Regional training centres and sheltered workshops take in small assembly jobs. Much of that work is placing drops of glue by hand: doses vary, people tire, and solvent fumes are close to the face. They need a desktop glue dispensing robot with three straight axes. The operator loads a set of parts, starts a stored program at the machine and unloads the finished set.

The workshops buy by open tender. Bids are compared on price and on upkeep, so a workshop's own technician must be able to repair the machine with hand tools, and wearing drive parts must come in common trade sizes. This is a middle-priced machine.

The first job is a round sensor housing, 25.5 mm across, with a stub underneath and a trailing lead. Later jobs bring their own fixtures or tools. Glue arrives by a 6 mm hose and compressed air by a 4 mm tube. Dispensing tips have Luer lock hubs to ISO 80369-7. Glue must start and stop cleanly, and must stay shut off if the air fails. Spilt glue and solvent must not reach live parts.

| Need | Target or limit |
|---|---|
| Yearly volume | 300 machines |
| Nozzle travel: across, front to back, vertical | 200 × 200 × 100 mm |
| Top speed: level, vertical | 500, 350 mm/s |
| Payload: table, head | 10 kg, 3 kg |
| Repeatability | 0.05 mm |
| Housings in one load | at least 8 |
| Width × depth × height, without hoses and plugs | 450 × 600 × 600 mm |
| Mass, for two people to lift | 35 kg |
| Mains | 220 V, 200 W |
| Glue and air pressure | 5 bar |
| Emergency stop | IEC 60204-1, stop category 1 |
| Mains failure | the loaded head must not drop |

---

**What has to move**

1. **Moving masses.** The 10 kg load rides on a table and fixture of about 3.3 kg, so 13.3 kg moves front to back (Y). The vertical slide (Z) with its valve is about 0.8 kg. With 3 kg of payload it weighs 3.8 kg, or 37 N. The rest of the head adds 3.7 kg, so 7.5 kg moves sideways (X). These are estimates until weighed.

2. **A moving table under a fixed bridge.** A travelling bridge would move a similar mass, but on columns 322 mm tall, where every stop rocks the nozzle. The moving table keeps the load low. It costs depth: a 200 mm table with 200 mm of travel sweeps 400 mm, so the base is 490 mm deep.

**Speed without losing the small steps**

3. **Belts instead of screws.** At 500 mm/s a screw of 10 mm lead turns at 3,000 rpm, where a stepper motor has little torque left. A 20-tooth pulley of 3 mm pitch moves 60 mm a turn and needs 500 rpm. One 1.2 N m motor size serves all axes: 1.2 / 0.00955 gives about 125 N at standstill. I count on 60 N at 500 rpm and 80 N at 350 rpm, both to be tested.
   - Y: 60 / 13.3 = 4.5 m/s², so full speed takes 28 mm.
   - X: 60 / 7.5 = 8 m/s².
   - Z, upward: (80 − 37) / 3.8 = 11 m/s².

   With 32 microsteps, one step is 60 / (200 × 32) = 0.0094 mm. There is no gearbox or encoder.

4. **One aluminium section for the Y bed and the X beam.** It is 126 mm wide, with a 10 mm base and 20.5 mm edge walls. Each carries two 12 mm rails, 76 mm apart, and four guide blocks. With 100 N at the table's end, tipping adds 100 × 100 / (2 × 44) = 114 N to a block; guides of this size carry kilonewtons. The first rail lies against a shoulder. The second has 0.5 mm of room each side, so it can be set parallel.

5. **Pins set the axes square.** A 10 mm cross member holds four 4 mm dowels, two for the Y bed and two for the columns. The sheet deck is clamped between columns and cross member with oversize holes, so its tolerances do not set the angle.

**A head that must not fall**

6. **One 15 mm rail and a brake on Z.** The payload acts 71 mm ahead of the rail seat: 30 × 71 = 2.1 N m on one long block. A second rail would widen the 110 mm head. A balance spring loses because the tool load varies from 0 to 3 kg. A 1 N m power-off brake holds 1 / 0.00955 = 105 N, 2.8 times the loaded slide. When the mains fail, 14.6 mF give ½ × 0.0146 × (22.5² − 20²) = 0.78 J. At about 20 W the Z motor holds for 38 ms, while the brake needs about 20 ms.

7. **Stopping.** The mushroom sets the brake and switches off the air valve at once, and cuts motor power 0.2 s later. Stopping the loaded table in that time takes 13.3 × 0.5 / 0.2 = 33 N. Rubber buffers stand 3 mm beyond the travel. On X and Y, the belt clamp at buffer contact is 6 mm from the pulley flange; a full-speed hit should squeeze the buffer by 4.7 mm.

**Clean doses, nine at a load**

8. **A needle valve near the outlet.** A syringe under timed air pressure doses differently as it empties. Here air at 0.4 MPa under a 16 mm piston lifts the 4 mm needle with 0.4 × 188 = 75 N, against 44 N of spring and up to 16 N of seal drag. Without air the spring shuts with 35 N, against 6 N from the glue and the same drag. The needle is hardened stainless 420 on an acetal seat; chamber and nozzle are stainless 303.

9. **Two staggered bars.** Eight pockets in one row at 41 mm pitch would span 287 mm, beyond the travel. Five in front and four behind give nine. Dowels let each bar go on in only one place.

10. **Spills and cables.** The Y bed passes through the deck with a 1 mm gap, closed by fluorosilicone sealant. The X and Z motor cables climb the right column; the sensor, brake and solenoid wires of these axes and the air tube climb the left. Those that serve the head share one cable chain, whose 55 mm radius is 11 times the thickest cable. The glue hose and the valve's two air tubes are connected at set-up.

**Making, at 300 a year**

- Covers, drip hoods, deck, rear lip, panels, chassis and Z shelf: steel sheet of 1.2 to 3 mm, laser cut and folded. This needs no tools of its own, but asks for constant thickness and simple bends.
- Y bed, X beam and columns: 6063-T6 extrusions, sawn and machined. Both rail seats are cut in one clamping.
- Carriages, table, Z plate, slide, brackets, clamps, stop blocks and frame members: 6061-T6, milled, mostly from two faces. Posts are turned.
- Fixture plate, nests and valve holder: phenolic laminate, milled.
- Valve cylinder (6061-T6), brass and stainless valve parts, acetal seat and 42CrMo4 idler pins: turned, with ground running surfaces where needed. The square valve cylinder and glue chamber have milled outsides. The valve spring is coiled from stainless wire.
- Keypad bezel: moulded ABS. Key mat: pressed silicone. Both tools must be paid off over several years.
- Control boards: FR4, from a board shop.
- Bought: guides, motors, pulleys, belts, bearings, drivers, 24 V supply, solenoid, switches, sockets, chain, buffers, fittings and fasteners.

**Assembly**

1. Weld the side cheeks and the rear lip to the deck, and the drip hoods to the side hatches. Coat them, press in the deck's nuts and fit the keypad.
2. Build the X and Y axes on the bench.
3. Fit the cross member, Y axis and front member; seal the bed and fit its cover.
4. Join beam and columns, lower the bridge on its pins and bolt it through the deck.
5. Fit beam covers and fascia, and seal the bridge's feet and the rear lip. Fit chain tray and buttons, then table and nests.
6. Hang the Z head, lay the chain, and fit hood, cover and valve.
7. Close the base with the loaded chassis and rear panel.
8. Plug in through the side openings, test earth and insulation, set the homes and fit the hatches.

Side hatches reach fuses, drivers and the Y tensioner. Two rear hatches reach the X motor and its tensioner.

**Check against the brief**

| Target | Verdict |
|---|---|
| Level travel | Met: ±100 mm on both axes |
| Vertical travel | Met with a tip that reaches up to 26.5 mm beyond the nozzle. The slide has 100 mm, and the bare nozzle hangs 126.5 mm above the bare table: 126.5 − 26.5 = 100 mm. That is enough for a tube of 12.7 mm, to which the hub adds about 10 mm. A holder strip no longer than the valve would hang the nozzle 101.5 mm high at most, and the tip's length would come off that; so the strip reaches 29 mm below the valve. Its second holes set the valve 18 mm lower for short tips. There the hub alone leaves 108.5 − 10 = 98.5 mm, so the full travel needs the first holes. A longer tip needs a longer strip |
| Speeds | To be tested, with full payload |
| Payloads | Drive force and brake suffice by calculation; to be tested |
| Repeatability 0.05 mm | To be tested. Each 10 N of drag leaves a motor about 0.015 mm behind |
| Eight housings | Met in number: nine pockets of 26 mm for the 25.5 mm housing. The brief gives no size for stub and lead, so the 12 mm wells and lead ways must be tried with real housings |
| Size | Met as drawn: about 432 × 535 × 530 mm with the drip hoods. The guard stands above them, where the machine is 407 mm wide, and must fit into the 43 × 65 × 70 mm left there |
| 35 kg | About 30 kg without the guard, estimated; to be weighed with it |
| 220 V, 200 W | To be tested. The supply can give 24 × 8.8 = 211 W, so full output would exceed the limit. I set the drivers' current on the first machine, with all axes speeding up under full payload, so that the inlet stays under 200 W; this may cost acceleration |
| 5 bar | To be tested for leaks |
| 6 mm glue hose, 4 mm air tube | Met: fittings of those sizes |
| Later fixtures | Met: M4 threads at 20 mm pitch in the table |
| Stored program | Keypad and buttons are drawn; the software isn't shown |
| Clean start and stop, shut without air | To be tested. Without air, 35 − 6 − 16 = 13 N is left on the seat |
| Luer lock | Cone and thread drawn to ISO 80369-7; to be gauged |
| Stop category 1, mains failure | To be tested |
| Spills | Missed at the places named last. Deck gap sealed; to be tested. The side vents, the rear fan slots and the mains inlet lie below the deck's edge, where a large spill would run in. Drip hoods cover the vents; they are 15 mm deep and open only below, with a mouth as large as the vents. On the deck's rear edge, between the columns, a lip 8 mm high holds the spill back. A bead of sealant runs along the lip and the feet of columns and fascia, because the mains inlet and the cable ducts lie right below. It must be cut to take the fascia off, and renewed afterwards. The Y cover is open along both sides, so its guides need cleaning. What enters there can run through the hole at the Y home switch, and seep through the Y tensioner's slot, on to the motion board; both must be sealed, and so must the button strip. At the front, a spill can run over the keypad or drip on to the mains switch: that edge needs a lip too |
| Hand repair, trade sizes | Met for guides (MGN12, MGN15), bearings (695) and belts (HTD 3M, 15 mm wide), missed for pulleys. Those without hub and the Z idler with one flange are special, so spares must be stocked. Will the buyer accept that, or must the drives be laid out anew for stock pulleys? Hand repair isn't shown: the idler bearings are pressed on to their pins, and need a looser fit if a hand puller can't shift them |
| 300 a year, middle price | Processes suit the volume; not costed, which must be done before release |

Weak spots, all still open:

- The open beam section twists. With 3 kg on the head and Z down, the nozzle shifts between the middle and the ends of X, by an amount still to be measured. It repeats while the load stays the same. The twist has to be worked out; if it spoils the placing of drops, the beam needs a stiffer section.
- Without encoders, lost steps go unnoticed until the next homing. Is homing before every load enough for the buyer, or must encoders be added?
- About 57 mm³ of glue lies beyond the valve seat, so thin glue may drip. Such glue needs a narrower dispensing tip, because it leaves there and not at the nozzle; tests must show which bore holds it back.
- Safe access is missed: the work area has no guard, and the rising slide foot closes to 4.5 mm below the head cover. A guard round the work area with an interlocked door must keep hands out, and leave the mushroom and buttons outside; it adds cost and uses part of the 5 kg still free. Its outline round the moving table and head, its door and interlock, the way in for the glue hose and an extraction for solvent fumes, which the model lacks, have to be worked out together with the risk assessment.

Neither the guard nor a drive with stock pulleys is in the model that follows. I hold back its release until the guard, the extraction and the missing spill protection are drawn, the twist and the cost are worked out and the buyer has answered on pulleys and encoders; driver current and tip bore can be settled on the first machine.

design.py (build123d, millimetres) builds the pieces and their assembly, and ends with product, the parts list, where each made piece names the folder of its shop programs. Its other words: bodies: what moves as one, the first standing still; joins: how the copies of a body hold; joints: a tree, each at 0 in the pose drawn; stops: copies that meet at the end of a range; couples: gears, screws, belts and cables; springs: their two ends; cables: drawn only; order: each copy with the way it comes from, and how far; show: about six seconds of the product at work; flexes: a piece that bends as the hinge; carries: the load of its use; yearly: how many are made in a year; spec: the ratings, loads, sizes and flows of such a product; drives: what moves each axis; tools: tool points with their payload. Part 1 of 4:

FILE: design.py
"""Three-axis desktop glue dispensing robot: 200 x 200 x 100 travel, stepper motors, toothed belts and ball guides."""

import math
from collections import defaultdict

from build123d import *


UP, DOWN, LEFT, RIGHT, FRONT, BACK = (0, 0, 1), (0, 0, -1), (-1, 0, 0), (1, 0, 0), (0, -1, 0), (0, 1, 0)
PITCH = {3: 0.5, 4: 0.7, 5: 0.8, 6: 1, 8: 1.25}  # ISO metric coarse
CLEARANCE = {3: 3.4, 4: 4.5, 5: 5.5, 6: 6.6, 8: 9}
COUNTERBORE = {3: 6.5, 4: 8, 5: 10, 6: 11}
CLINCH_HOLE = {3: 4.2, 4: 5.4}  # for self-clinching nuts and standoffs
STUD_HOLE = 4  # for a self-clinching M4 stud
LOCK_WASHER = {3: (3.2, 6, 0.4), 4: (4.3, 8, 0.5), 5: (5.3, 10, 0.6), 6: (6.4, 11, 0.7)}  # DIN 6798 J: bore, outside, thickness
WASHER_BORE, WASHER_SUNK = {5: 11, 6: 13}, {5: 6, 6: 7}  # counterbores for a cap screw on its lock washer, DIN 974
LEAD_IN = 0.4
DOWEL_TIGHT, DOWEL_FREE = 3.98, 4.03  # reamed holes for a 4 mm ISO 2338 pin
DOWEL_SET = 10  # how deep a 16 mm pin stands in the piece that keeps it
FIT_GAP = 0.4  # a side, between folded sheet and what it goes round: two coats of powder and the scatter of a bend
SIGNAL_PLUG, COIL_PLUG, MOTOR_PLUG = (7.8, 4.5), (5.8, 4.5), (12.3, 5.7)  # JST PH 3 and 2 ways, JST XH 4 ways
PLUG_IN, PLUG_OUT, SOCKET_WALL, SOCKET_L = 5, 7, 0.8, 7


def grid(xs, ys):
    return [(x, y) for y in ys for x in xs]


def both(size):
    return (-size, size)


def row(count, pitch, middle=0):
    return [middle + (k - (count - 1) / 2) * pitch for k in range(count)]


# Base shell
WIDTH, DEPTH = 400, 490
FOOT_H, DECK_Z = 12, 118
SHELL_T, COVER_T, AXIS_COVER_T, CHASSIS_T, SHELF_T = 1.5, 1.2, 1.5, 2, 3
NOSE_R = 12  # inside the deck's rounded front edge
FRONT_Y, REAR_Y = -DEPTH / 2, DEPTH / 2
UNDER_DECK = DECK_Z - SHELL_T
NOTCH_W, NOTCH_TOP, NOTCH_R = 300, 42.5, 10
CHEEK_SCREWS_Y, CHASSIS_SCREW_Z = (-180, 0, 180), 22
SIDE_HATCH_AT, SIDE_HATCH, SIDE_OPENING = (-60, 68), (330, 80), (300, 70)  # for plugs, fuses, drivers and the Y tensioner
SIDE_HATCH_SCREWS = grid(both(158), both(28))
VENTS_X = -35
SIDE_VENTS = row(14, 8, VENTS_X)  # air inlets
DRIP_HOOD, LIP_H = (114, 48, 15), 8  # width, height and depth of the hood over the vents; height of the deck's rear lip
BED_SLIT, BEAD = 1, 3  # between deck and Y bed, and the sealant over it
FEET = grid(both(150), (-224, 215))
FLOOR_Z = FOOT_H + CHASSIS_T

# Port panel, behind the notch
PORT_Y, PORT_W, PORT_TOP = -236.5, 320, 50
PORT_SCREWS = grid((-137, 0, 137), [20.5])
ROCKER_AT, PORT_Z, USB_X, DSUB_X = (-94, 35), 33.5, 55.5, 110  # a plug's hood, 16.5 thick, passes under the notch
ROCKER_CUTOUT = (27.5, 10.5)  # KCD3 rocker
USB_EARS, DSUB_EARS = 30, 25  # USB type A panel socket; D-sub shell size E
DSUB_CUTOUT = [(-8.6, -5.7), (8.6, -5.7), (10.6, 5.7), (-10.6, 5.7)]  # IEC 60807-3, rear mounted: 20.5 x 11.4 over its round corners
PORT_EARTH_AT = (-153, 38)  # its earth stud

# Rear panel, seen from behind
REAR_SCREWS_X = (-150, -60, 60, 150)
FAN_AT, FAN_SIZE, FAN_HOLES = (0, 64), 60, 50
INLET_AT, INLET_EARS = (150, 52), 36  # IEC 60320 C14
BULKHEAD_AT, REAR_EARTH_AT = (65, 60), (183, 62)

# Button strip
STRIP_X, STRIP_Y, STRIP_W, STRIP_L = 170, -84, 44, 245
STRIP_SCREWS = grid(both(16), both(116.5))
STOP_AT, BUTTONS_AT = (0, 84), [(0, 0), (0, -48), (0, -96)]
STOP_D, BUTTON_D = 22, 16
DECK_EARTH_AT = (STRIP_X, -40)  # under the strip

# Keypad
KEYPAD_X, KEYPAD_Z = 120, 79
BEZEL_W, BEZEL_H, BEZEL_T, BEZEL_WALL = 142, 52, 6, 2.4
KEYPAD_W, KEYPAD_H, MAT_T, BOARD_T = 116, 44, 1, 1.6
KEYPAD_BACK = -2.4  # the board's face, behind the wall's outside
BEZEL_SCREWS = grid(both(66), both(15))
KEYPAD_SCREWS = grid((-53.5, -8, 53.5), both(17.5))
SMALL_KEYS, SMALL_KEY = grid(row(3, 12, -32), [-10]), (7, 7)
WIDE_KEYS, WIDE_KEY = grid((3, 45), (10, -1.5)) + grid((17, 31), [4.5]) + grid((15, 33), [-11.5]), (10, 7)
DISPLAY_AT, DISPLAY = (-32, 6.5), (30.2, 16)  # three digits of 0.4 inch
LAMP_AT = (47, -11.5)
MAT_POSTS = grid((-47, -32, -17), [-17]) + grid((-38, -26), [-3.5]) + grid((12, 36), (13, -4)) + grid((24, 42), [-17])
KEYPAD_SOCKET = (24, 14)
KEY_TRAVEL, SKIRT_H, SKIRT_T, PILL_D, PILL_T = 1, 1.5, 0.75, 4, 0.5  # each key snaps down on a 45 degree skirt
KEY_VENT = (1, 0.3)  # lets the air under a key pass to its neighbours

# Inner frame
MEMBER_T, MEMBER_HALF = 10, 197
FRONT_MEMBER_Y, FRONT_MEMBER = -190, (270, 40)
POST_D, POST_L, POST_THREAD = 20, UNDER_DECK - MEMBER_T - FLOOR_Z, 15
FRONT_POSTS, REAR_POSTS = grid(both(120), [FRONT_MEMBER_Y]), grid(both(110), [222])

# Electrics on the chassis
SUPPLY_AT, SUPPLY = (-118, -42), (115, 215, 30)
SUPPLY_HOLES = grid(both(25), both(75))
DRIVER_X, DRIVERS_Y, DRIVER, DRIVER_HOLES = 148, row(3, 123, 12), (75.5, 118, 34), grid([0], both(56))
BOARD_AT, BOARD, STANDOFF_H = (10, -20), (110, 240), 10
BOARD_HOLES = grid(both(50), (-115, -43, 36, 115))
SOCKETS = {"supply": (-36, 110), "Y power": (47, 101), "Z power": (47, 49), "X power": (47, 87),
           "Y step": (47, 9), "Z step": (47, -8), "X step": (47, -25),
           "stop": (47, -58), "white": (47, -73), "red": (47, -85), "green": (47, -97),
           "USB": (-6, -112), "pendant": (12, -112), "keypad": (30, -112),
           "Y home": (-47, -93), "X home": (-47, -78), "Z home": (-47, -63),
           "brake": (-47, -30), "solenoid": (-47, -14), "fan": (-47, 2)}
# One earth wire to a stud: where it stands, and the way its terminal points
EARTHS = {"inlet": ((-150, 140), 0), "supply": ((-137, 122), 180), "rear panel": ((-183, 150), 0), "deck": ((10, -175), -90), "port panel": ((-20, -175), 90)}
MAINS_X, MAINS_CLIPS_Y, CLIP_Z = -186, (-125, -35, 55), 5

# Bridge
BRIDGE_Y, BEAM_Z = 105, 377
FASCIA_HALF, FASCIA_LIP, FASCIA_RETURN = 66, 7.5, 20
OPENING_HALF, RETURN_GAP = 165, 1
COLUMN_X, COLUMN_Y = OPENING_HALF + AXIS_COVER_T + RETURN_GAP, BRIDGE_Y + AXIS_COVER_T
COLUMN_W, COLUMN_D = WIDTH / 2 - AXIS_COVER_T - FIT_GAP - COLUMN_X, REAR_Y - COLUMN_Y
COLUMN_WEB, COLUMN_LEG, COLUMN_R = 8, 16, 1.5
COLUMN_LEGS_Y = (COLUMN_Y + COLUMN_LEG / 2, REAR_Y - COLUMN_LEG / 2)
COLUMN_BOLTS_X = (174.5, 191.5)
FRAME_DOWEL_SET = 8  # two pins for the bridge and two for the Y bed stand in the cross member, and set X square to Y
FASCIA_SCREWS_Z = (158, 278, 398)
DUCT_X, DUCT_Y, DUCT, DUCT_WINDOW_Z = 185, 214, (16, 28), 348  # cable way in each column
HOOD_SCREWS_X, HOOD_CORNER_X, HOOD_HEM_Z = (-112.5, 12.5, 112.5), 183, BEAM_Z - 56
GROMMET_X, GROMMET_Z, GROMMET = -25, 347, (48, 14)
BEAM_HATCH_X, BEAM_HATCH_Z, BEAM_HATCH, BEAM_HATCH_LAP = 123.5, 385, (131, 90), (12, 5)  # one behind the X motor, one behind its tensioner
BEAM_HATCH_SCREWS = grid(both(HOOD_CORNER_X - BEAM_HATCH_X), both(23))

# Cable chain, on a tray behind the beam
CHAIN_Y, CHAIN_W, CHAIN_H, CHAIN_R, CHAIN_PITCH = 263.5, 27, 15, 55, 20
CHAIN_BEND_X, CHAIN_BEND_Z = 114, 399.5
CHAIN_FIXED_X, CHAIN_HEAD_X, CHAIN_TAB = 30, 15, 20
TRAY_Z = CHAIN_BEND_Z - CHAIN_R - CHAIN_H / 2
TRAY_SCREW_Z = TRAY_Z - 11

# The X and Y axes share one layout: x along the travel, z = 0 on the rail seats
TRAVEL, OVERRUN = 200, 3
BED_HALF, BED_BACK, BED_FACE, BED_WALL, BED_WALL_TOP, BED_R = 63, -9, 1, 5, 11.5, 0.8
BED_T, BED_MID = BED_FACE - BED_BACK, (BED_FACE + BED_BACK) / 2
TROUGH_HALF, TROUGH_Z = 17, -5
RAIL_Y, RAIL_L, RAIL_HOLES = 38, 295, row(12, 25)  # MGN12
RAIL, BLOCK, BLOCK_HOLES, BLOCK_THREAD = (12, 8), (34.7, 27, 13), grid(both(7.5), both(10)), 3.5  # MGN12C
BLOCKS = grid(both(22), both(RAIL_Y))
PULLEY_X, TEETH, PULLEY_GAP = 138, 20, 4  # the belt's jaw stays 6 clear of the flanges when a buffer is met; 13 kg at full speed squeeze it by 4.7
PULLEY_W, FLANGE_T, PULLEY_FLANGE, IDLER_FLANGE = 19.6, 0.8, 24, 23
SET_SCREW_Z = PULLEY_GAP + PULLEY_W / 2
BELT_PITCH, BELT_W, BELT_LOW = 3, 15, -3  # HTD 3M
BELT_R, BELT_BACK, BELT_TOOTH = 9.17, 1.2, (1.8, 0.3)  # radius on the pulley; tooth diameter and offset
MOTOR_SIZE, MOTOR_L, MOTOR_PILOT, MOTOR_HOLES = 56.4, 56, 38.1, grid(both(23.57), both(23.57))  # NEMA 23
SHAFT_D, SHAFT_L, SHAFT_FLAT_L, ROTOR_D = 8, 21, 15, 32
MOTOR_PLUG_AT = (0, -MOTOR_SIZE / 2 - MOTOR_PLUG[1] / 2 - SOCKET_WALL, -MOTOR_L)
LAND_Y = 24  # the line of small fittings between trough and rail
SLIDER_X, SLIDER, SLIDER_SCREW_X = -129, (34, 64, 10), -122
SLACK_OFF, TAKE_UP = 8, 3  # the belt passes over the idler's flange at 5.6
LUG_X, LUG = -97, (10, 64, 10)
IDLER_LOW, IDLER_W, BEARING_W = -4.6, 18.2, 4
SPACER = (5.1, 7, IDLER_W - 2 * BEARING_W)  # bore, outside, length
CARRIAGE_L, CARRIAGE_HALF, CARRIAGE_TOP = 80, 56, 25
WING_L, WING_TOP, CHANNEL_HALF, CHANNEL_TOP = 56, 19, 20, 21
CHEEK_Y, CHEEK_T, CHEEK_TOP = 72, 10, 34
CHEEK_SCREWS, CHEEK_DOWELS = grid(both(21), both(CHEEK_Y)), grid([0], both(CHEEK_Y))
JAW_L, JAW_T, JAW_LOW, CAP_T = 34, 8, -4, 6
JAW_GROOVE = (2, 1.3)  # width and depth
BELT_SQUEEZE = 0.3  # of the belt's back, when a cap is screwed home on its jaw
JAW_SCREWS, CAP_SCREWS_X, CAP_SCREW_Z = grid(both(9), [4.7]), row(4, 9), 16.5
COVER_TOP = 28
BUFFER_D, BUFFER_H, BUFFER_Z = 15, 8, 18.5
STOP_BLOCK = (15, 12, COVER_TOP - AXIS_COVER_T)
STOP_REACH = OVERRUN + BUFFER_H + STOP_BLOCK[0] / 2  # from the end of the travel to the middle of a stop block
END_STOPS, COVER_RESTS = (grid(both((TRAVEL + CARRIAGE_L) / 2 + STOP_REACH), [y]) for y in (RAIL_Y, -RAIL_Y))
SWITCH_REACH, SWITCH_HOLES = 12, grid([-7], both(4))
SWITCH_NECK_HOLE = 11.5
GREASE_HOLES = grid([85], [s * y for s in both(1) for y in (26, 50)])
SWITCH_AT = (-(TRAVEL + CARRIAGE_L) / 2 - SWITCH_REACH, -LAND_Y)
FLAG_SCREWS_Y, FLAG_Z = (-9, -17), 19
END_SCREW_Y, Y_END_SCREW_Z = 52, -2.5

# Y axis
NOZZLE_Y, TABLE_AT = 19, -85.5  # the table's place along its axis
Y_COVER_FRONT, Y_COVER_REAR, Y_COVER_R = -223, 232, 14
END_BLOCK_T, Y_COVER_SCREWS_X = 10, both(41)
Y_BED_FROM, Y_BED_TO = Y_COVER_FRONT + AXIS_COVER_T - NOZZLE_Y, Y_COVER_REAR - END_BLOCK_T - NOZZLE_Y
Y_BED_FRONT_SCREWS = grid([FRONT_MEMBER_Y - NOZZLE_Y], both(LAND_Y))
Y_BED_REAR_SCREWS = grid((96.5, 186), both(LAND_Y))
Y_BED_DOWELS = [(92, 51.5), (182, -51.5)]

# Table and fixture
TABLE_W, TABLE_D, TABLE_T = 210, 200, 12
TABLE_GRID = grid(row(7, 20), row(9, 20))  # M4 at 20 pitch
FIXTURE_W, FIXTURE_T = 212, 15
FIXTURE_CORNERS, FIXTURE_INNER = grid(both(85), (-80, 40)), grid(both(40), [-40])
NEST_D, NEST_H, FRONT_NEST_Y, REAR_NEST_Y = 40, 25, 9, 70
NEST_SCREWS_X = both(96)
FIXTURE_DOWELS, DOWEL_SLOT_L = grid((-90, 80), [-55]), 6  # into a hole and a slot of the table
FRONT_NEST_DOWELS_X, REAR_NEST_DOWELS_X = (-70, 60), (-80, 40)  # each bar goes on in one place and one way only
POCKET_PITCH, POCKET_SHIFT, POCKET_D, POCKET_DEPTH = 41, 5.5, 26, 5
WELL_D, WELL_DEPTH, WELL_AT, LEAD_W, LEAD_ANGLE = 12, 13, (-4.5, -1), 12, 35

# Z head: x across, y up from the beam's middle, z = 0 on the rail seat, toward the front
HEAD_AT, Z_TRAVEL = 46.5, 100
HEAD_W, HEAD_LOW, HEAD_TOP, HEAD_FRONT, HEAD_REAR = 110, -51.5, 151, 40, -115
TONGUE_LOW, HOOD_LOW = -80, 69
Z_RAIL_X, Z_RAIL_Y, Z_RAIL_L, Z_RAIL_HOLES = -7, 3, 165, row(4, 40)  # MGN15
Z_RAIL, Z_BLOCK, Z_BLOCK_HOLES, Z_BLOCK_THREAD = (15, 10), (58.8, 32, 16), grid(both(12.5), both(12.5)), 4  # MGN15H
Z_BLOCK_Y = 53
# Motor, pulley and belt section are those of X and Y. The motor is sunk into the plate, so that the belt runs 13.5 from its face
Z_BELT_X, Z_MOTOR_Y, Z_IDLER_Y = 24, 119, -37
Z_MOTOR_FACE, Z_MOTOR_SHIFT = -3, 4
Z_BELT_LOW, Z_IDLER_LOW = (z - BED_BACK + Z_MOTOR_FACE for z in (BELT_LOW, IDLER_LOW))
BRAKE_D, BRAKE_L = 52, 38
BRAKE_PLUG_AT = (0, -8, -MOTOR_L - BRAKE_L - COIL_PLUG[1] / 2 - SOCKET_WALL)
SLIDE_HALF, SLIDE_T, SLIDE_TOP, EAR_X, EAR_H = 17, 10, 105, -51, 15
SLIDE_LEFT, SLIDE_RIGHT, SLIDE_WAIST_Y = Z_RAIL_X - SLIDE_HALF, Z_RAIL_X + SLIDE_HALF, 30
SLIDE_BACK = Z_BLOCK[2]
SLIDE_MID, SLIDE_FRONT = SLIDE_BACK + SLIDE_T / 2, SLIDE_BACK + SLIDE_T
Z_JAW_Y, Z_JAW_L, Z_JAW_T, Z_JAW_LOW, Z_JAW_SCREWS = 90.5, 20, 6, 2, both(5.5)
Z_FLAG_X = -30
Z_SWITCH_AT = (Z_FLAG_X, SLIDE_TOP + SWITCH_REACH)
Z_END_STOPS = [(-14, SLIDE_TOP + STOP_REACH), (-39, SLIDE_TOP - EAR_H - Z_TRAVEL - STOP_REACH)]
Z_COVER_SCREWS_Y, Z_HOOD_SCREWS_Z, Z_HOOD_SCREW_Y = (-35, 66), (-35, -95), 77
SHELF_Y, SHELF_SCREWS = CHAIN_BEND_Z + CHAIN_R + CHAIN_H / 2 - BEAM_Z, grid(both(39), [76])
SHELF_TOP_Y, SHELF_GROMMETS, SHELF_GROMMET_D = SHELF_Y + SHELF_T, [(-33, -31), (-10, -92)], 20  # the plugs pass through
SOLENOID_X, SOLENOID_SCREWS_Z = -36, (-60, -100)
SOLENOID_PLUG_AT, SOLENOID_INLET, SOLENOID_OUTLETS_Z = (0, 13, -35), (0, 9, -118), (-67, -85)
HOSE_CLIP_AT = (-14, 135)  # for the glue hose, on the back of the hood

# Valve holder
BRACKET_W, BRACKET_H, BRACKET_T, BRACKET_Y, FOOT_T = 64, 18, 6, -65, 15
BRACKET_SCREWS, BRACKET_PINS, HOLDER_SCREWS = grid(both(23), [0]), grid(both(16.5), [0]), grid(both(7), [0])
HOLDER_T, HOLDER_STEP = 10, 18  # a second pair of holes sets the valve a step lower, for short tips
BRACKET_TONGUE_W, BRACKET_TONGUE_TOP = 14, 29  # rises from the bracket behind the strip, and carries its upper dowel
HOLDER_DOWELS, VALVE_DOWELS = grid([0], row(2, HOLDER_STEP, 13)), [(-5, 55), (5, 77)]  # pin the strip to the bracket and the valve to the strip

# Needle valve: z = 0 under the glue chamber
VALVE_Z, VALVE_W, VALVE_CHAMFER = 332, 28, 3
CHAMBER_H, VALVE_H, BOSS_H = 40, 96, 6
GLUE_PORT_Z, WEEP_Z, AIR_PORTS_Z = 19, 45, (60, 88.5)
AIR_ELBOW_ANGLES, GLUE_ELBOW_ANGLE = (-30, -13), 30
VALVE_SCREWS = grid(both(8), (68, 86))
TIE_SCREWS = [(-9, -9), (9, 9)]
BORE_D, BORE_TOP, GUIDE_TOP, PISTON_Z, PISTON_H = 16, 91.5, 57, 63, 8
SPIGOT_D, SPIGOT_H, SPIGOT_FLATS = 9.6, 4, 8  # centres the spring on the piston
STEM_D, STEM_GLAND, RETAINER_T = 4.8, (7.2, 2), 1.2  # the seal of the stroke screw and the washer that keeps it in
PLUG_BORE, FLANGE_BORE, FLANGE_TOP = 17, 19, 48  # stepped, so that no seal rubs over a port on its way in
NEEDLE_D, NEEDLE_POINT, NEEDLE_ANGLE, LIFT = 4, 1, 60, 2
NEEDLE_FLATS, NEEDLE_FLATS_LOW = 3.5, 58.5  # for a spanner, above the seals
SEAT_Z, SEAT_H, SEAT_MOUTH, NOZZLE_BORE_D, OUTLET_D = -14, 4, 3.6, 6, 2
CONE_RISE = 0.5 / math.tan(math.radians(NEEDLE_ANGLE / 2))  # of needle and seat, for each mm of diameter
NEEDLE_TIP = SEAT_Z - (SEAT_MOUTH - NEEDLE_POINT) * CONE_RISE
ROD_GLAND_D, KEEPER_D, KEEPER_SEAT = 6.6, 10, 2  # the sliding seals are squeezed by 13 %
PISTON_DROP = 2  # on to the seal keeper, when the nozzle is out
SPRING_D, SPRING_WIRE, SPRING_COILS, SPRING_FREE = 13, 1.4, 5, 27.5
SPRING_FITTED = BORE_TOP - RETAINER_T - PISTON_Z - PISTON_H
KNOB_D, KNOB_LOW, KNOB_TOP = 12, 108.5, 117
NOZZLE_D, NOZZLE_FLATS, FLATS_TOP, NOZZLE_STEP, NOZZLE_TIP, COLLAR_D = 14, 12, -6, -21, -34, 10
NOZZLE_THREAD_TOP, NOZZLE_TOP, NOSE_D, FACE_GLAND = 12, 14.35, 8.8, 1.15  # its O-ring lies on its nose, so that no glue reaches the thread
LUER_TIP, LUER_L, LUER_PROUD = 3.97, 8, 2.1  # ISO 80369-7 male cone, 6 %
LOCK_CREST, LOCK_ROOT, LOCK_LEAD, LOCK_GROOVE, LOCK_FLANK = 7, 7.95, 5, 1.55, 25  # ISO 80369-7 lock thread: two starts, right hand
COLLAR_SEAT = 8.03

# Where each axis lies in the machine
Y_AXIS = Plane((0, NOZZLE_Y, UNDER_DECK - BED_BACK), x_dir=BACK, z_dir=UP)
X_AXIS = Plane((0, BRIDGE_Y + COVER_TOP, BEAM_Z), x_dir=RIGHT, z_dir=FRONT)
Z_AXIS = Plane((HEAD_AT, X_AXIS.origin.Y - CHEEK_TOP + BED_BACK, BEAM_Z), x_dir=RIGHT, z_dir=FRONT)
BEAM_SCREW_Y = X_AXIS.origin.Y - BED_MID
COLUMN_H = BEAM_Z + BED_HALF - DECK_Z
CHAIN_Z_IN_HEAD = Z_AXIS.origin.Y - CHAIN_Y


# ---------------------------------------------------------------- features

def level(z, points):
    return [(x, y, z) for x, y in points]


def moved(points, dx, dy=0):
    return [(x + dx, y + dy) for x, y in points]


def facing(points, out):
    return Locations(*[Plane(p, z_dir=out).location for p in points])


def block(xs, ys, zs, mode=Mode.ADD):
    with Locations((sum(xs) / 2, sum(ys) / 2, sum(zs) / 2)):
        Box(*(abs(b - a) for a, b in (xs, ys, zs)), mode=mode)


def rod(points, out, d, length):
    with facing(points, out):
        Cylinder(d / 2, length, align=(Align.CENTER, Align.CENTER, Align.MIN))


def pad(plane, points, size, r, length, mode=Mode.ADD):
    """Rectangles with round corners, raised from the plane; r of half the width gives slots."""
    with BuildSketch(plane) as outline:
        with Locations(*points):
            if 2 * r == min(size):
                SlotOverall(max(size), min(size), rotation=90 if size[1] > size[0] else 0)
            elif r:
                RectangleRounded(*size, r)
            else:
                Rectangle(*size)
    extrude(outline.sketch, length, dir=plane.z_dir, mode=mode)


def window(plane, points, size, r, depth):
    pad(plane, points, size, r, -depth, Mode.SUBTRACT)


def drafted(point, size, r, low, high, draft=0.1, mode=Mode.ADD):
    """A rectangle with round corners whose sides lean inward by the draft."""
    sections = []
    for z, inward in ((low, 0), (high, draft)):
        with BuildSketch(flat(z)) as section, Locations(point):
            RectangleRounded(size[0] - 2 * inward, size[1] - 2 * inward, r - inward)
        sections.append(section.sketch)
    loft(sections, ruled=True, mode=mode)


def prism(plane, corners, length, r=0, mode=Mode.ADD):
    """A polygon raised from the plane; a third number at a corner is its own radius."""
    with BuildSketch() as outline:
        Polygon(*[c[:2] for c in corners], align=None)
        for c in corners:
            if radius := c[2] if len(c) > 2 else r:
                fillet(outline.vertices().sort_by_distance((*c[:2], 0))[0], radius)
    extrude(plane * outline.sketch, length, dir=plane.z_dir, mode=mode)


def turned(profile, mode=Mode.ADD):
    """A profile of (diameter, z), revolved about z."""
    with BuildSketch(Plane.XZ) as half:
        Polygon(*[(d / 2, z) for d, z in profile], align=None)
    revolve(half.sketch, Axis.Z, mode=mode)


def drill(points, out, d, depth):
    with facing(points, out):
        Cylinder(d / 2, depth, align=(Align.CENTER, Align.CENTER, Align.MAX), mode=Mode.SUBTRACT)


def countersink(points, out, d, mouth):
    with facing(points, out):
        Cone(d / 2, mouth / 2, (mouth - d) / 2, align=(Align.CENTER, Align.CENTER, Align.MAX), mode=Mode.SUBTRACT)


def seat(points, out, d, depth, blind=False):
    """A reamed or bored hole with its lead-in; a blind one is drilled deeper than it is reamed."""
    drill(points, out, d, depth)
    if blind:
        drill(points, out, round(d - 0.2, 1), depth + 0.5)
    countersink(points, out, d, d + 2 * LEAD_IN)


def tap(points, out, m, depth):
    """A blind tapped hole: the core is drilled three pitches deeper than the thread."""
    drill(points, out, m, depth)
    drill(points, out, m - PITCH[m], depth + 3 * PITCH[m])


def counterbore(points, out, m, sunk, depth):
    drill(points, out, CLEARANCE[m], depth)
    drill(points, out, COUNTERBORE[m], sunk)


def washer_bore(points, out, m, depth):
    drill(points, out, CLEARANCE[m], depth)
    drill(points, out, WASHER_BORE[m], WASHER_SUNK[m])


def fold(middle, out, toward, width, leg, t, r=None):
    """A flange. Its bend starts at the sheet's edge, of which middle is the inner face's middle; leg is its outside height."""
    r = r or t
    plane = Plane(middle, x_dir=out, z_dir=Vector(out).cross(Vector(toward)))
    with BuildSketch(plane) as section:
        with BuildLine():
            CenterArc((0, r), r + t, -90, 90)
            Polyline((r + t, r), (r + t, leg - t), (r, leg - t), (r, r))
            CenterArc((0, r), r, -90, 90)
            Line((0, 0), (0, -t))
        make_face()
    extrude(section.sketch, width / 2, both=True)


def flat(z):
    return Plane.XY.offset(z)


def front(y):
    """Seen from the front: x to the right, z up."""
    return Plane((0, y, 0), x_dir=RIGHT, z_dir=FRONT)


def side(x):
    """Seen from the right: y to the right, z up."""
    return Plane.YZ.offset(x)


def across(points):
    """Points of the Y axis, in the machine's plan."""
    return [(-y, x + NOZZLE_Y) for x, y in points]


# ---------------------------------------------------------------- base

COLUMN_DOWELS = grid(both(sum(COLUMN_BOLTS_X) / 2), COLUMN_LEGS_Y[:1])
FRAME_DOWELS = COLUMN_DOWELS + across(Y_BED_DOWELS)
BED_PLAN_Y, BED_PLAN = (Y_BED_FROM + NOZZLE_Y + Y_COVER_REAR) / 2, (2 * BED_HALF, Y_COVER_REAR - Y_BED_FROM - NOZZLE_Y)
COLUMN_BOLTS = grid([s * x for s in both(1) for x in COLUMN_BOLTS_X], COLUMN_LEGS_Y)
DUCTS = grid(both(DUCT_X), [DUCT_Y])


def make_deck():
    """The top and the rounded front of the base; z = 0 on its top."""
    with BuildPart() as deck:
        nose = FRONT_Y + NOSE_R + SHELL_T
        block(both(WIDTH / 2), (nose, REAR_Y), (-SHELL_T, 0))
        fold((0, nose, -SHELL_T), FRONT, DOWN, WIDTH, DECK_Z - FOOT_H, SHELL_T, NOSE_R)
        window(front(FRONT_Y), [(0, FOOT_H - DECK_Z)], (NOTCH_W, 2 * (NOTCH_TOP - FOOT_H)), NOTCH_R, SHELL_T)
        window(front(FRONT_Y), [(KEYPAD_X, KEYPAD_Z - DECK_Z)], (KEYPAD_W + 0.8, KEYPAD_H + 0.8), 2, SHELL_T)
        drill([(KEYPAD_X + x, FRONT_Y, KEYPAD_Z - DECK_Z + z) for x, z in BEZEL_SCREWS], FRONT, CLEARANCE[3], SHELL_T)
        window(flat(0), [(0, BED_PLAN_Y)], [size + 2 * BED_SLIT for size in BED_PLAN], 0, SHELL_T)
        window(flat(0), DUCTS, (DUCT[0] + 2, DUCT[1] + 2), 7, SHELL_T)
        drill(level(0, COLUMN_BOLTS), UP, 7, SHELL_T)
        drill(level(0, COLUMN_DOWELS), UP, 5, SHELL_T)
        drill(level(0, moved([STOP_AT], STRIP_X, STRIP_Y)), UP, STOP_D + 0.6, SHELL_T)
        drill(level(0, moved(BUTTONS_AT, STRIP_X, STRIP_Y)), UP, BUTTON_D + 0.6, SHELL_T)
        drill(level(0, moved(STRIP_SCREWS, STRIP_X, STRIP_Y)), UP, CLINCH_HOLE[3], SHELL_T)
        drill(level(0, [DECK_EARTH_AT]), UP, STUD_HOLE, SHELL_T)
    return deck.part


def make_side_cheek():
    """Welded under the deck's edge; x runs to the rear, y is the height over the floor."""
    with BuildPart() as cheek:
        nose = FRONT_Y + SHELL_T
        prism(flat(0), [(nose, FOOT_H), (REAR_Y, FOOT_H), (REAR_Y, UNDER_DECK), (nose, UNDER_DECK, NOSE_R)], SHELL_T)
        window(flat(SHELL_T), [SIDE_HATCH_AT], SIDE_OPENING, 8, SHELL_T)
        drill(level(SHELL_T, moved(SIDE_HATCH_SCREWS, *SIDE_HATCH_AT)), UP, CLINCH_HOLE[3], SHELL_T)
        drill(level(SHELL_T, grid(CHEEK_SCREWS_Y, [CHASSIS_SCREW_Z])), UP, 5, SHELL_T)
    return cheek.part


def make_deck_lip():
    """Welded on the deck's rear edge, between the columns; y = 0 on that edge, z = 0 on the deck"""
    with BuildPart() as lip:
        block(both(COLUMN_X - FIT_GAP), (-SHELL_T, 0), (0, LIP_H))
    return lip.part


def make_side_hatch():
    """Opens the base while the machine stands on its feet"""
    with BuildPart() as hatch:
        pad(flat(0), [(0, 0)], SIDE_HATCH, 4, COVER_T)
        window(flat(COVER_T), grid(SIDE_VENTS, [0]), (3, 36), 1.5, COVER_T)
        drill(level(COVER_T, SIDE_HATCH_SCREWS), UP, 3.6, COVER_T)
    return hatch.part


def make_drip_hood():
    """Welded on a side hatch over its vents, and open only below; y points up, z = 0 on the hatch"""
    with BuildPart() as hood:
        t, (width, height, depth) = COVER_T, DRIP_HOOD
        half, low, top = width / 2 - 2 * t, -height / 2, height / 2 - 2 * t
        block(both(half), (low, top), (depth - t, depth))
        fold((0, top, depth - t), BACK, DOWN, 2 * half - 0.6, depth, t)
        for s in both(1):
            fold((s * half, (low + top) / 2, depth - t), (s, 0, 0), DOWN, top - low - 0.6, depth, t)
            block((s * (half - 0.3), s * width / 2), (top + t, top + 2 * t), (0, depth - 2 * t))  # the roof reaches over the sides
            block((s * (half + t), s * width / 2), (top - 0.3, top + t - 0.2), (0, depth - 2 * t))
    return hood.part


def make_bed_seal():
    """A bead round the Y bed that keeps spilt glue and solvent off the electrics; z = 0 on the deck"""
    with BuildPart() as bead:
        sections = []
        for z, out in ((0, BEAD), (BEAD - 0.5, 0.5)):
            with BuildSketch(flat(z)) as section:
                Rectangle(*(size + 2 * out for size in BED_PLAN))
            sections.append(section.sketch)
        loft(sections, ruled=True)
        block(both(WIDTH / 2), (-DEPTH, -BED_PLAN[1] / 2), (0, BEAD), Mode.SUBTRACT)  # under the cover's nose it only fills the slit
        pad(flat(0), [(0, 0)], [size + 2 * BED_SLIT for size in BED_PLAN], 0, -SHELL_T)
        window(flat(BEAD), [(0, 0)], BED_PLAN, 0, BEAD + SHELL_T)
    return bead.part


def make_deck_seal():
    """A bead along the feet of fascia and columns and along the rear lip, which keeps a spill off cable ducts and mains inlet; z = 0 on the deck"""
    with BuildPart() as bead:
        inner, back, rear = OPENING_HALF - BEAD, BRIDGE_Y + FASCIA_RETURN, REAR_Y - SHELL_T
        half = [(inner, rear - BEAD), (inner, BRIDGE_Y - BEAD), (WIDTH / 2, BRIDGE_Y - BEAD), (WIDTH / 2, BRIDGE_Y),
                (OPENING_HALF, BRIDGE_Y), (OPENING_HALF, back), (COLUMN_X, back), (COLUMN_X, rear)]
        prism(flat(0), half + [(-x, y) for x, y in reversed(half)], BEAD)
    return bead.part


DRIVER_SCREWS = [p for y in DRIVERS_Y for p in moved(DRIVER_HOLES, DRIVER_X, y)]


def make_chassis():
    """The floor pan that carries the electrics; z = 0 on its underside"""
    with BuildPart() as pan:
        t, half, rear = CHASSIS_T, WIDTH / 2 - SHELL_T - FIT_GAP, REAR_Y - SHELL_T
        block(both(half - 2 * t), (PORT_Y + 2 * t, rear - 2 * t), (0, t))
        for s in both(1):
            fold((s * (half - 2 * t), 0, t), (s, 0, 0), UP, 450, 18, t)
            block((s * (PORT_W / 2 + 2), s * (half - 2 * t)), (FRONT_Y + SHELL_T + 1, PORT_Y + 2 * t), (0, t))  # shuts the floor beside the port panel
            drill([(s * half, y, CHASSIS_SCREW_Z - FOOT_H) for y in CHEEK_SCREWS_Y], (s, 0, 0), CLINCH_HOLE[4], t)
        fold((0, rear - 2 * t, t), BACK, UP, 376, 18, t)
        drill([(x, rear, CHASSIS_SCREW_Z - FOOT_H) for x in REAR_SCREWS_X], BACK, CLINCH_HOLE[4], t)
        fold((0, PORT_Y + 2 * t, t), FRONT, UP, PORT_W, 15, t)
        drill([(x, PORT_Y, z - FOOT_H) for x, z in PORT_SCREWS], FRONT, CLINCH_HOLE[4], t)
        drill(level(t, FEET), UP, CLEARANCE[8], t)
        drill(level(t, FRONT_POSTS + REAR_POSTS), UP, 7, t)
        drill(level(t, moved(SUPPLY_HOLES, *SUPPLY_AT)), UP, CLEARANCE[4], t)
        drill(level(t, DRIVER_SCREWS + moved(BOARD_HOLES, *BOARD_AT)), UP, CLINCH_HOLE[3], t)
        drill(level(t, [spot for spot, _ in EARTHS.values()]), UP, STUD_HOLE, t)
    return pan.part


def make_port_panel():
    """y is the height over the floor, z points to the front."""
    with BuildPart() as panel:
        t = SHELL_T
        block(both(PORT_W / 2), (FOOT_H, PORT_TOP - 2 * t), (0, t))
        fold((0, PORT_TOP - 2 * t, 0), BACK, DOWN, PORT_W, 10, t)
        drill(level(t, PORT_SCREWS), UP, CLEARANCE[4], t)
        drill(level(t, [PORT_EARTH_AT]), UP, STUD_HOLE, t)
        window(flat(t), [ROCKER_AT], ROCKER_CUTOUT, 0, t)
        window(flat(t), [(USB_X, PORT_Z)], (15.5, 8), 1, t)
        prism(flat(0), moved(DSUB_CUTOUT, DSUB_X, PORT_Z), t, 2, Mode.SUBTRACT)
        for x, ears in ((USB_X, USB_EARS), (DSUB_X, DSUB_EARS)):
            drill(level(t, grid(row(2, ears, x), [PORT_Z])), UP, 3.2, t)
    return panel.part


REAR_SCREWS = grid(REAR_SCREWS_X, (CHASSIS_SCREW_Z, UNDER_DECK - MEMBER_T / 2))
FAN_SCREWS = moved(grid(both(FAN_HOLES / 2), both(FAN_HOLES / 2)), *FAN_AT)
INLET_SCREWS = moved(grid(both(INLET_EARS / 2), [0]), *INLET_AT)


def make_rear_panel():
    """y is the height over the floor, z points to the rear"""
    with BuildPart() as panel:
        t = SHELL_T
        block(both(WIDTH / 2 - t - 0.3), (FOOT_H, UNDER_DECK - 0.3), (0, t))
        drill(level(t, REAR_SCREWS + FAN_SCREWS), UP, CLEARANCE[4], t)
        for x in row(9, 6):
            window(flat(t), moved([(x, 0)], *FAN_AT), (4, 2 * round(math.sqrt(28**2 - x**2))), 2, t)
        window(flat(t), [INLET_AT], (27.5, 31.5), 2, t)
        drill(level(t, INLET_SCREWS), UP, CLINCH_HOLE[3], t)
        drill(level(t, [REAR_EARTH_AT]), UP, STUD_HOLE, t)
        drill(level(t, [BULKHEAD_AT]), UP, 12.5, t)
    return panel.part


def make_button_strip():
    with BuildPart() as strip:
        pad(flat(0), [(0, 0)], (STRIP_W, STRIP_L), 1.5, COVER_T)
        drill(level(COVER_T, [STOP_AT]), UP, STOP_D + 0.3, COVER_T)
        drill(level(COVER_T, BUTTONS_AT), UP, BUTTON_D + 0.3, COVER_T)
        drill(level(COVER_T, STRIP_SCREWS), UP, CLEARANCE[3], COVER_T)
    return strip.part


def make_post():
    """Stands between the chassis and a member of the frame"""
    with BuildPart() as post:
        turned([(0, 0), (POST_D - 1, 0), (POST_D, 0.5), (POST_D, POST_L - 0.5), (POST_D - 1, POST_L), (0, POST_L)])
        tap([(0, 0, 0)], DOWN, 6, POST_THREAD)
        tap([(0, 0, POST_L)], UP, 6, POST_THREAD)
    return post.part


def make_cross_member():
    """Under the deck: joins the columns to the Y bed; z = 0 on its top"""
    with BuildPart() as member:
        rear = REAR_Y - SHELL_T
        pad(flat(0), [(0, (BRIDGE_Y + rear) / 2)], (2 * MEMBER_HALF, rear - BRIDGE_Y), 2, -MEMBER_T)
        window(flat(0), across([(PULLEY_X, -4)]), (70, 62), 6, MEMBER_T)  # the Y motor with its plug
        window(flat(0), DUCTS, DUCT, 6, MEMBER_T)
        drill(level(0, COLUMN_BOLTS), UP, CLEARANCE[6], MEMBER_T)
        seat(level(0, FRAME_DOWELS), UP, DOWEL_TIGHT, MEMBER_T)
        washer_bore(level(0, REAR_POSTS), UP, 6, MEMBER_T)
        drill(level(0, across(Y_BED_REAR_SCREWS)), UP, 5, MEMBER_T)
        tap([(x, rear, -MEMBER_T / 2) for x in REAR_SCREWS_X], BACK, 4, 9)
    return member.part


def make_front_member():
    """Carries the front of the Y bed; z = 0 on its top"""
    with BuildPart() as member:
        pad(flat(0), [(0, 0)], FRONT_MEMBER, 2, -MEMBER_T)
        washer_bore(level(0, moved(FRONT_POSTS, 0, -FRONT_MEMBER_Y)), UP, 6, MEMBER_T)
        drill(level(0, moved(across(Y_BED_FRONT_SCREWS), 0, -FRONT_MEMBER_Y)), UP, 5, MEMBER_T)
    return member.part


# ---------------------------------------------------------------- keypad and boards

def make_keypad_bezel():
    """A moulded shell; z = 0 on the base's front wall, toward the operator."""
    with BuildPart() as bezel:
        inside, mat = BEZEL_T - BEZEL_WALL, KEYPAD_BACK + MAT_T + 0.1
        drafted((0, 0), (BEZEL_W, BEZEL_H), 4, 0, BEZEL_T - 1)
        drafted((0, 0), (BEZEL_W - 0.2, BEZEL_H - 0.2), 3.9, BEZEL_T - 1, BEZEL_T, 1)
        drafted((0, 0), (BEZEL_W - 4, BEZEL_H - 4), 2, 0, inside, mode=Mode.SUBTRACT)
        window(flat(BEZEL_T), [(0, 0)], (114, 41), 2, 0.3)
        for x, width in ((DISPLAY_AT[0], 40), (22.5, 61)):
            window(flat(BEZEL_T), [(x, 0)], (width, 35), 2, 0.6)
        with BuildSketch(flat(BEZEL_T)) as ribs:
            with Locations(*grid(both(63.3), row(7, 5.5))):
                SlotOverall(12, 1.8, rotation=-45)
        extrude(ribs.sketch, 0.5)
        for spots, d, low in ((BEZEL_SCREWS, 8, 0), (KEYPAD_SCREWS, 5.6, KEYPAD_BACK), (MAT_POSTS, 2, mat)):  # bosses and the posts that hold the mat down
            with Locations(*level((low + inside) / 2, spots)):
                Cone(d / 2, d / 2 + 0.1, inside - low)
        for keys, (w, h) in ((SMALL_KEYS, SMALL_KEY), (WIDE_KEYS, WIDE_KEY)):
            window(flat(BEZEL_T), keys, (w + 0.6, h + 0.6), 1.8, BEZEL_WALL)
        window(flat(BEZEL_T), [DISPLAY_AT], (DISPLAY[0] + 0.6, DISPLAY[1] + 0.6), 0.3, BEZEL_WALL)
        drill(level(BEZEL_T, [LAMP_AT]), UP, 3.4, BEZEL_WALL)
        for spots, d, low, depth in ((KEYPAD_SCREWS, 2.4, KEYPAD_BACK, 7), (BEZEL_SCREWS, 4, 0, 4.5)):  # cored for tapping screws and heat-set inserts
            with Locations(*level(low + depth / 2, spots)):
                Cone(d / 2, d / 2 - depth / 100, depth, mode=Mode.SUBTRACT)
    return bezel.part


KEY_VENTS = [*zip(SMALL_KEYS, SMALL_KEYS[1:]), *[(WIDE_KEYS[a], WIDE_KEYS[b]) for a, b in ((0, 2), (1, 3), (4, 5), (6, 7))]]


def make_key_mat():
    """Silicone keys on one sheet. Each stands on a thin skirt, which gives way at about 3 N, and carries a carbon pill."""
    with BuildPart() as mat:
        shoulder = MAT_T + SKIRT_H
        pad(flat(0), [(0, 0)], (KEYPAD_W - 2, KEYPAD_H - 2), 2, MAT_T)
        for keys, size in ((SMALL_KEYS, SMALL_KEY), (WIDE_KEYS, WIDE_KEY)):
            foot, hollow = ([v + 2 * out for v in size] for out in (SKIRT_H, SKIRT_H - SKIRT_T))
            for key in keys:
                drafted(key, foot, 1.5 + SKIRT_H, MAT_T, shoulder, SKIRT_H)
                drafted(key, size, 1.5, shoulder, BEZEL_T + 0.6 - KEYPAD_BACK)
                drafted(key, hollow, 1.5 + SKIRT_H - SKIRT_T, MAT_T, shoulder, SKIRT_H, Mode.SUBTRACT)
            pad(flat(0), keys, hollow, 1.5 + SKIRT_H - SKIRT_T, MAT_T, Mode.SUBTRACT)
            rod(level(shoulder, keys), DOWN, PILL_D, shoulder - KEY_TRAVEL - PILL_T)
        for a, b in KEY_VENTS:
            with Locations(Plane((*a, 0), x_dir=Vector(b) - Vector(a), z_dir=UP).location):
                Box(math.dist(a, b), *KEY_VENT, align=(Align.MIN, Align.CENTER, Align.MIN), mode=Mode.SUBTRACT)
        window(flat(MAT_T), [DISPLAY_AT], (DISPLAY[0] + 1, DISPLAY[1] + 1), 0.5, MAT_T)
        drill(level(MAT_T, [LAMP_AT]), UP, 4.6, MAT_T)
        for x, y in KEYPAD_SCREWS:
            window(flat(MAT_T), [(x + (math.copysign(2, x) if abs(x) > 20 else 0), y + math.copysign(2, y))], (11 if abs(x) > 20 else 7, 11), 3, MAT_T)
    return mat.part


def make_carbon_pill():
    """Moulded in under a key; it bridges the two pads of a contact"""
    with BuildPart() as pill:
        rod([(0, 0, 0)], UP, PILL_D, PILL_T)
    return pill.part


def make_keypad_board():
    """Keys and display on its underside, chip and socket on its top, which faces into the base"""
    with BuildPart() as board:
        pad(flat(0), [(0, 0)], (KEYPAD_W, KEYPAD_H), 2, BOARD_T)
        drill([(-x, y, BOARD_T) for x, y in KEYPAD_SCREWS], UP, 3.2, BOARD_T)
    return board.part


def make_motion_board():
    """Controller, fuses, two stop relays, the Z driver's reserve and the outputs for brake and solenoid"""
    with BuildPart() as board:
        pad(flat(0), [(0, 0)], BOARD, 2, BOARD_T)
        drill(level(BOARD_T, BOARD_HOLES), UP, 3.2, BOARD_T)
    return board.part


# ---------------------------------------------------------------- bridge

COLUMN_SECTION = [(0, 0), (COLUMN_W, 0), (COLUMN_W, COLUMN_LEG), (COLUMN_WEB, COLUMN_LEG), (COLUMN_WEB, COLUMN_D - COLUMN_LEG),
                  (COLUMN_W, COLUMN_D - COLUMN_LEG), (COLUMN_W, COLUMN_D), (0, COLUMN_D)]


def make_right_column():
    """An extruded channel, open to the outside for the cables; its origin is its inner front corner on the deck."""
    with BuildPart() as column:
        own = lambda points: [(x - COLUMN_X, y - COLUMN_Y, z - DECK_Z) for x, y, z in points]
        prism(flat(0), COLUMN_SECTION, COLUMN_H, COLUMN_R)
        tap(own(level(DECK_Z, grid(COLUMN_BOLTS_X, COLUMN_LEGS_Y))), DOWN, 6, 16)
        seat(own(level(DECK_Z, COLUMN_DOWELS[1:])), DOWN, DOWEL_FREE, 8, blind=True)
        drill(own([(COLUMN_X, BEAM_SCREW_Y, BEAM_Z + z) for z in both(END_SCREW_Y)]), LEFT, CLEARANCE[5], COLUMN_WEB)
        seat(own([(COLUMN_X + COLUMN_WEB, BEAM_SCREW_Y, BEAM_Z - RAIL_Y)]), RIGHT, DOWEL_TIGHT, COLUMN_WEB)
        window(side(COLUMN_WEB), [(DUCT_Y - COLUMN_Y, DUCT_WINDOW_Z - DECK_Z)], (24, 56), 6, COLUMN_WEB)
        tap(own([(COLUMN_X + COLUMN_W, y, z) for y, z in grid(COLUMN_LEGS_Y, FASCIA_SCREWS_Z)]), RIGHT, 3, 8)
        tap(own([(HOOD_CORNER_X, COLUMN_LEGS_Y[1], DECK_Z + COLUMN_H)]), UP, 3, 8)
        tap(own([(HOOD_CORNER_X, REAR_Y, TRAY_SCREW_Z)]), BACK, 4, 9)
        tap(own([(BEAM_HATCH_X + x, REAR_Y, BEAM_HATCH_Z + z) for x, z in BEAM_HATCH_SCREWS if x > 0]), BACK, 3, 8)
    return column.part


def make_left_column():
    with BuildPart() as column:
        add(mirror(make_right_column(), Plane.YZ, mode=Mode.PRIVATE))
    return column.part


def make_fascia():
    """One sheet over the beam's face and the columns' fronts and sides; y is the height over the floor, z = 0 on its face."""
    with BuildPart() as fascia:
        t, low = AXIS_COVER_T, DECK_Z + 0.3
        outer, inner = WIDTH / 2 - 2 * t, OPENING_HALF + 2 * t
        top, sill = BEAM_Z + FASCIA_HALF - 2 * t, BEAM_Z - FASCIA_HALF + 2 * t
        prism(flat(-t), [(-outer, low), (-inner, low), (-inner, sill), (inner, sill), (inner, low), (outer, low), (outer, top), (-outer, top)], t)
        fold((0, top, -t), BACK, DOWN, 2 * outer - 1, FASCIA_LIP, t)
        fold((0, sill, -t), FRONT, DOWN, 2 * (inner - 2 * t) - 0.6, FASCIA_LIP, t)
        for s in both(1):
            fold((s * inner, (low + sill - 8) / 2, -t), (-s, 0, 0), DOWN, sill - 8 - low, FASCIA_RETURN, t)
            fold((s * outer, (low + top - 0.4) / 2, -t), (s, 0, 0), DOWN, top - 0.4 - low, REAR_Y - BRIDGE_Y, t)
            drill([(s * WIDTH / 2, z, BRIDGE_Y - y) for y, z in grid(COLUMN_LEGS_Y, FASCIA_SCREWS_Z)], (s, 0, 0), 4, t)
    return fascia.part


HOOD_HALF, HOOD_REACH = COLUMN_X - 0.4, REAR_Y - X_AXIS.origin.Y + BED_WALL_TOP - 0.5
HOOD_SCREWS, HOOD_CORNERS = grid(HOOD_SCREWS_X, [BEAM_SCREW_Y]), grid(both(HOOD_CORNER_X), [COLUMN_LEGS_Y[1]])
HOOD_NUTS = [(s * (BEAM_HATCH_X + x), BEAM_HATCH_Z + z) for s in both(1) for x, z in BEAM_HATCH_SCREWS if x < 0]


def make_beam_hood():
    """Top and back of the beam, with an opening at each end for the hatches; its origin is the middle of its back"""
    with BuildPart() as hood:
        t = COVER_T
        block(both(HOOD_HALF), (-t, 0), (-BED_HALF - SHELL_T, BED_HALF - t))
        fold((0, -t, BED_HALF - t), UP, FRONT, 2 * HOOD_HALF, HOOD_REACH, t)
        for s in both(1):
            block((s * HOOD_HALF, s * WIDTH / 2), (-HOOD_REACH, -2 * t), (BED_HALF, BED_HALF + t))
        drill(level(BED_HALF + t, moved(HOOD_SCREWS + HOOD_CORNERS, 0, -REAR_Y)), UP, 3.6, t)
        drill([(x, 0, HOOD_HEM_Z - BEAM_Z) for x in HOOD_SCREWS_X], BACK, 3.6, t)
        window(front(-t), [(GROMMET_X, GROMMET_Z - BEAM_Z)], GROMMET, GROMMET[1] / 2, t)
        opening = [size - 2 * lap for size, lap in zip(BEAM_HATCH, BEAM_HATCH_LAP)]
        window(front(-t), grid(both(BEAM_HATCH_X), [BEAM_HATCH_Z - BEAM_Z]), opening, 6, t)
        drill([(x, 0, z - BEAM_Z) for x, z in HOOD_NUTS], BACK, CLINCH_HOLE[3], t)
    return hood.part


def make_beam_hatch():
    """Comes off for the X motor, the tensioner and the rails' grease, with chain and head in place"""
    with BuildPart() as hatch:
        pad(flat(0), [(0, 0)], BEAM_HATCH, 4, COVER_T)
        drill(level(COVER_T, BEAM_HATCH_SCREWS), UP, 3.6, COVER_T)
    return hatch.part


def make_beam_floor():
    """Closes the beam from below; y = 0 on the columns' backs, z = 0 on the beam's edge."""
    with BuildPart() as floor:
        t = SHELL_T
        block(both(HOOD_HALF), (-HOOD_REACH, -COVER_T - 2 * t), (-t, 0))
        fold((0, -COVER_T - 2 * t, 0), BACK, UP, 2 * HOOD_HALF, 14, t)
        drill(level(0, moved(HOOD_SCREWS, 0, -REAR_Y)), UP, 3.6, t)
        drill([(x, -COVER_T, HOOD_HEM_Z - BEAM_Z + BED_HALF) for x in HOOD_SCREWS_X], BACK, CLINCH_HOLE[3], t)
    return floor.part


CHAIN_TRAY_SCREWS = grid([CHAIN_FIXED_X - CHAIN_TAB / 2], row(2, 12, CHAIN_Y))
CHAIN_HEAD_SCREWS = grid([CHAIN_HEAD_X - CHAIN_TAB / 2], row(2, 12, CHAIN_Z_IN_HEAD))

def make_chain_tray():
    """y = 0 on the columns' backs, z = 0 under the chain"""
    with BuildPart() as tray:
        t, length, outer = SHELL_T, 390, 2 * (CHAIN_Y - REAR_Y) - SHELL_T
        block(both(length / 2), (2 * t, outer), (-t, 0))
        fold((0, 2 * t, -t), FRONT, DOWN, length, 23, t)
        fold((0, outer, 0), BACK, UP, length, 10, t)
        drill([(x, t, TRAY_SCREW_Z - TRAY_Z) for x in both(HOOD_CORNER_X)], BACK, 5, t)
        drill([(x, t, HOOD_HEM_Z - TRAY_Z) for x in HOOD_SCREWS_X], BACK, 7.5, t)  # clear of the hood's screws and washers
        drill(level(0, moved(CHAIN_TRAY_SCREWS, 0, -REAR_Y)), UP, CLEARANCE[3], t)
    return tray.part


# ---------------------------------------------------------------- X and Y axes

BED_HALF_SECTION = [(BED_HALF, BED_BACK), (BED_HALF, BED_WALL_TOP), (BED_HALF - BED_WALL, BED_WALL_TOP), (BED_HALF - BED_WALL, BED_FACE),
                    (TROUGH_HALF, BED_FACE), (TROUGH_HALF, TROUGH_Z)]
BED_SECTION = BED_HALF_SECTION + [(-y, z) for y, z in reversed(BED_HALF_SECTION)]
RAIL_SCREWS = grid(RAIL_HOLES, both(RAIL_Y))
SLIDER_SCREWS, LUG_SCREWS = grid([SLIDER_SCREW_X], both(LAND_Y)), grid([LUG_X], both(LAND_Y))


def bed(start, end, blocks):
    """A length of the axis extrusion, machined for rails, motor, idler, stop blocks and home switch"""
    prism(side(start), BED_SECTION, end - start, BED_R)
    for low in (RAIL_Y - RAIL[0] / 2, -RAIL_Y - RAIL[0] / 2 - 0.5):  # the first rail lies against its shoulder
        block((start, end), (low, low + RAIL[0] + 1), (0, BED_FACE), Mode.SUBTRACT)
    drill(level(0, RAIL_SCREWS), UP, 3, -BED_BACK)
    seat([(PULLEY_X, 0, BED_BACK)], DOWN, MOTOR_PILOT, BED_T)
    drill(level(BED_FACE, moved(MOTOR_HOLES, PULLEY_X) + SLIDER_SCREWS + LUG_SCREWS), UP, 4, BED_T)
    washer_bore(level(BED_BACK, blocks), DOWN, 5, -BED_BACK)
    window(flat(TROUGH_Z), [((SLACK_OFF - TAKE_UP) / 2 - PULLEY_X, 0)], (9 + SLACK_OFF + TAKE_UP, 9), 4.5, TROUGH_Z - BED_BACK)
    drill(level(BED_FACE, moved(SWITCH_HOLES, *SWITCH_AT)), UP, 3, BED_T)
    drill(level(BED_FACE, [SWITCH_AT]), UP, SWITCH_NECK_HOLE, BED_T)


def make_y_bed():
    with BuildPart() as y_bed:
        bed(Y_BED_FROM, Y_BED_TO, END_STOPS + COVER_RESTS)
        counterbore(level(BED_FACE, Y_BED_FRONT_SCREWS + Y_BED_REAR_SCREWS), UP, 5, 5.5, BED_T)
        seat(level(BED_BACK, Y_BED_DOWELS), DOWN, DOWEL_FREE, BED_T)
        for x, out in ((Y_BED_FROM, LEFT), (Y_BED_TO, RIGHT)):
            tap([(x, y, Y_END_SCREW_Z) for y in both(END_SCREW_Y)], out, 4, 12)
    return y_bed.part


def make_x_beam():
    with BuildPart() as beam:
        bed(-COLUMN_X, COLUMN_X, END_STOPS)
        drill(level(BED_FACE, GREASE_HOLES), UP, 6.5, BED_T)  # a nozzle reaches each rail's tracks from behind
        for s in both(1):
            tap([(s * COLUMN_X, y, BED_MID) for y in both(END_SCREW_Y)], (s, 0, 0), 5, 14)
            seat([(s * COLUMN_X, -RAIL_Y, BED_MID)], (s, 0, 0), DOWEL_FREE, 10, blind=True)
            tap([(x, s * BED_HALF, BED_MID) for x in HOOD_SCREWS_X], (0, s, 0), 3, 8)
    return beam.part


BLOCK_SCREWS = [p for at in BLOCKS for p in moved(BLOCK_HOLES, *at)]
CLAMP_SCREWS = moved(JAW_SCREWS, 0, -BELT_R)
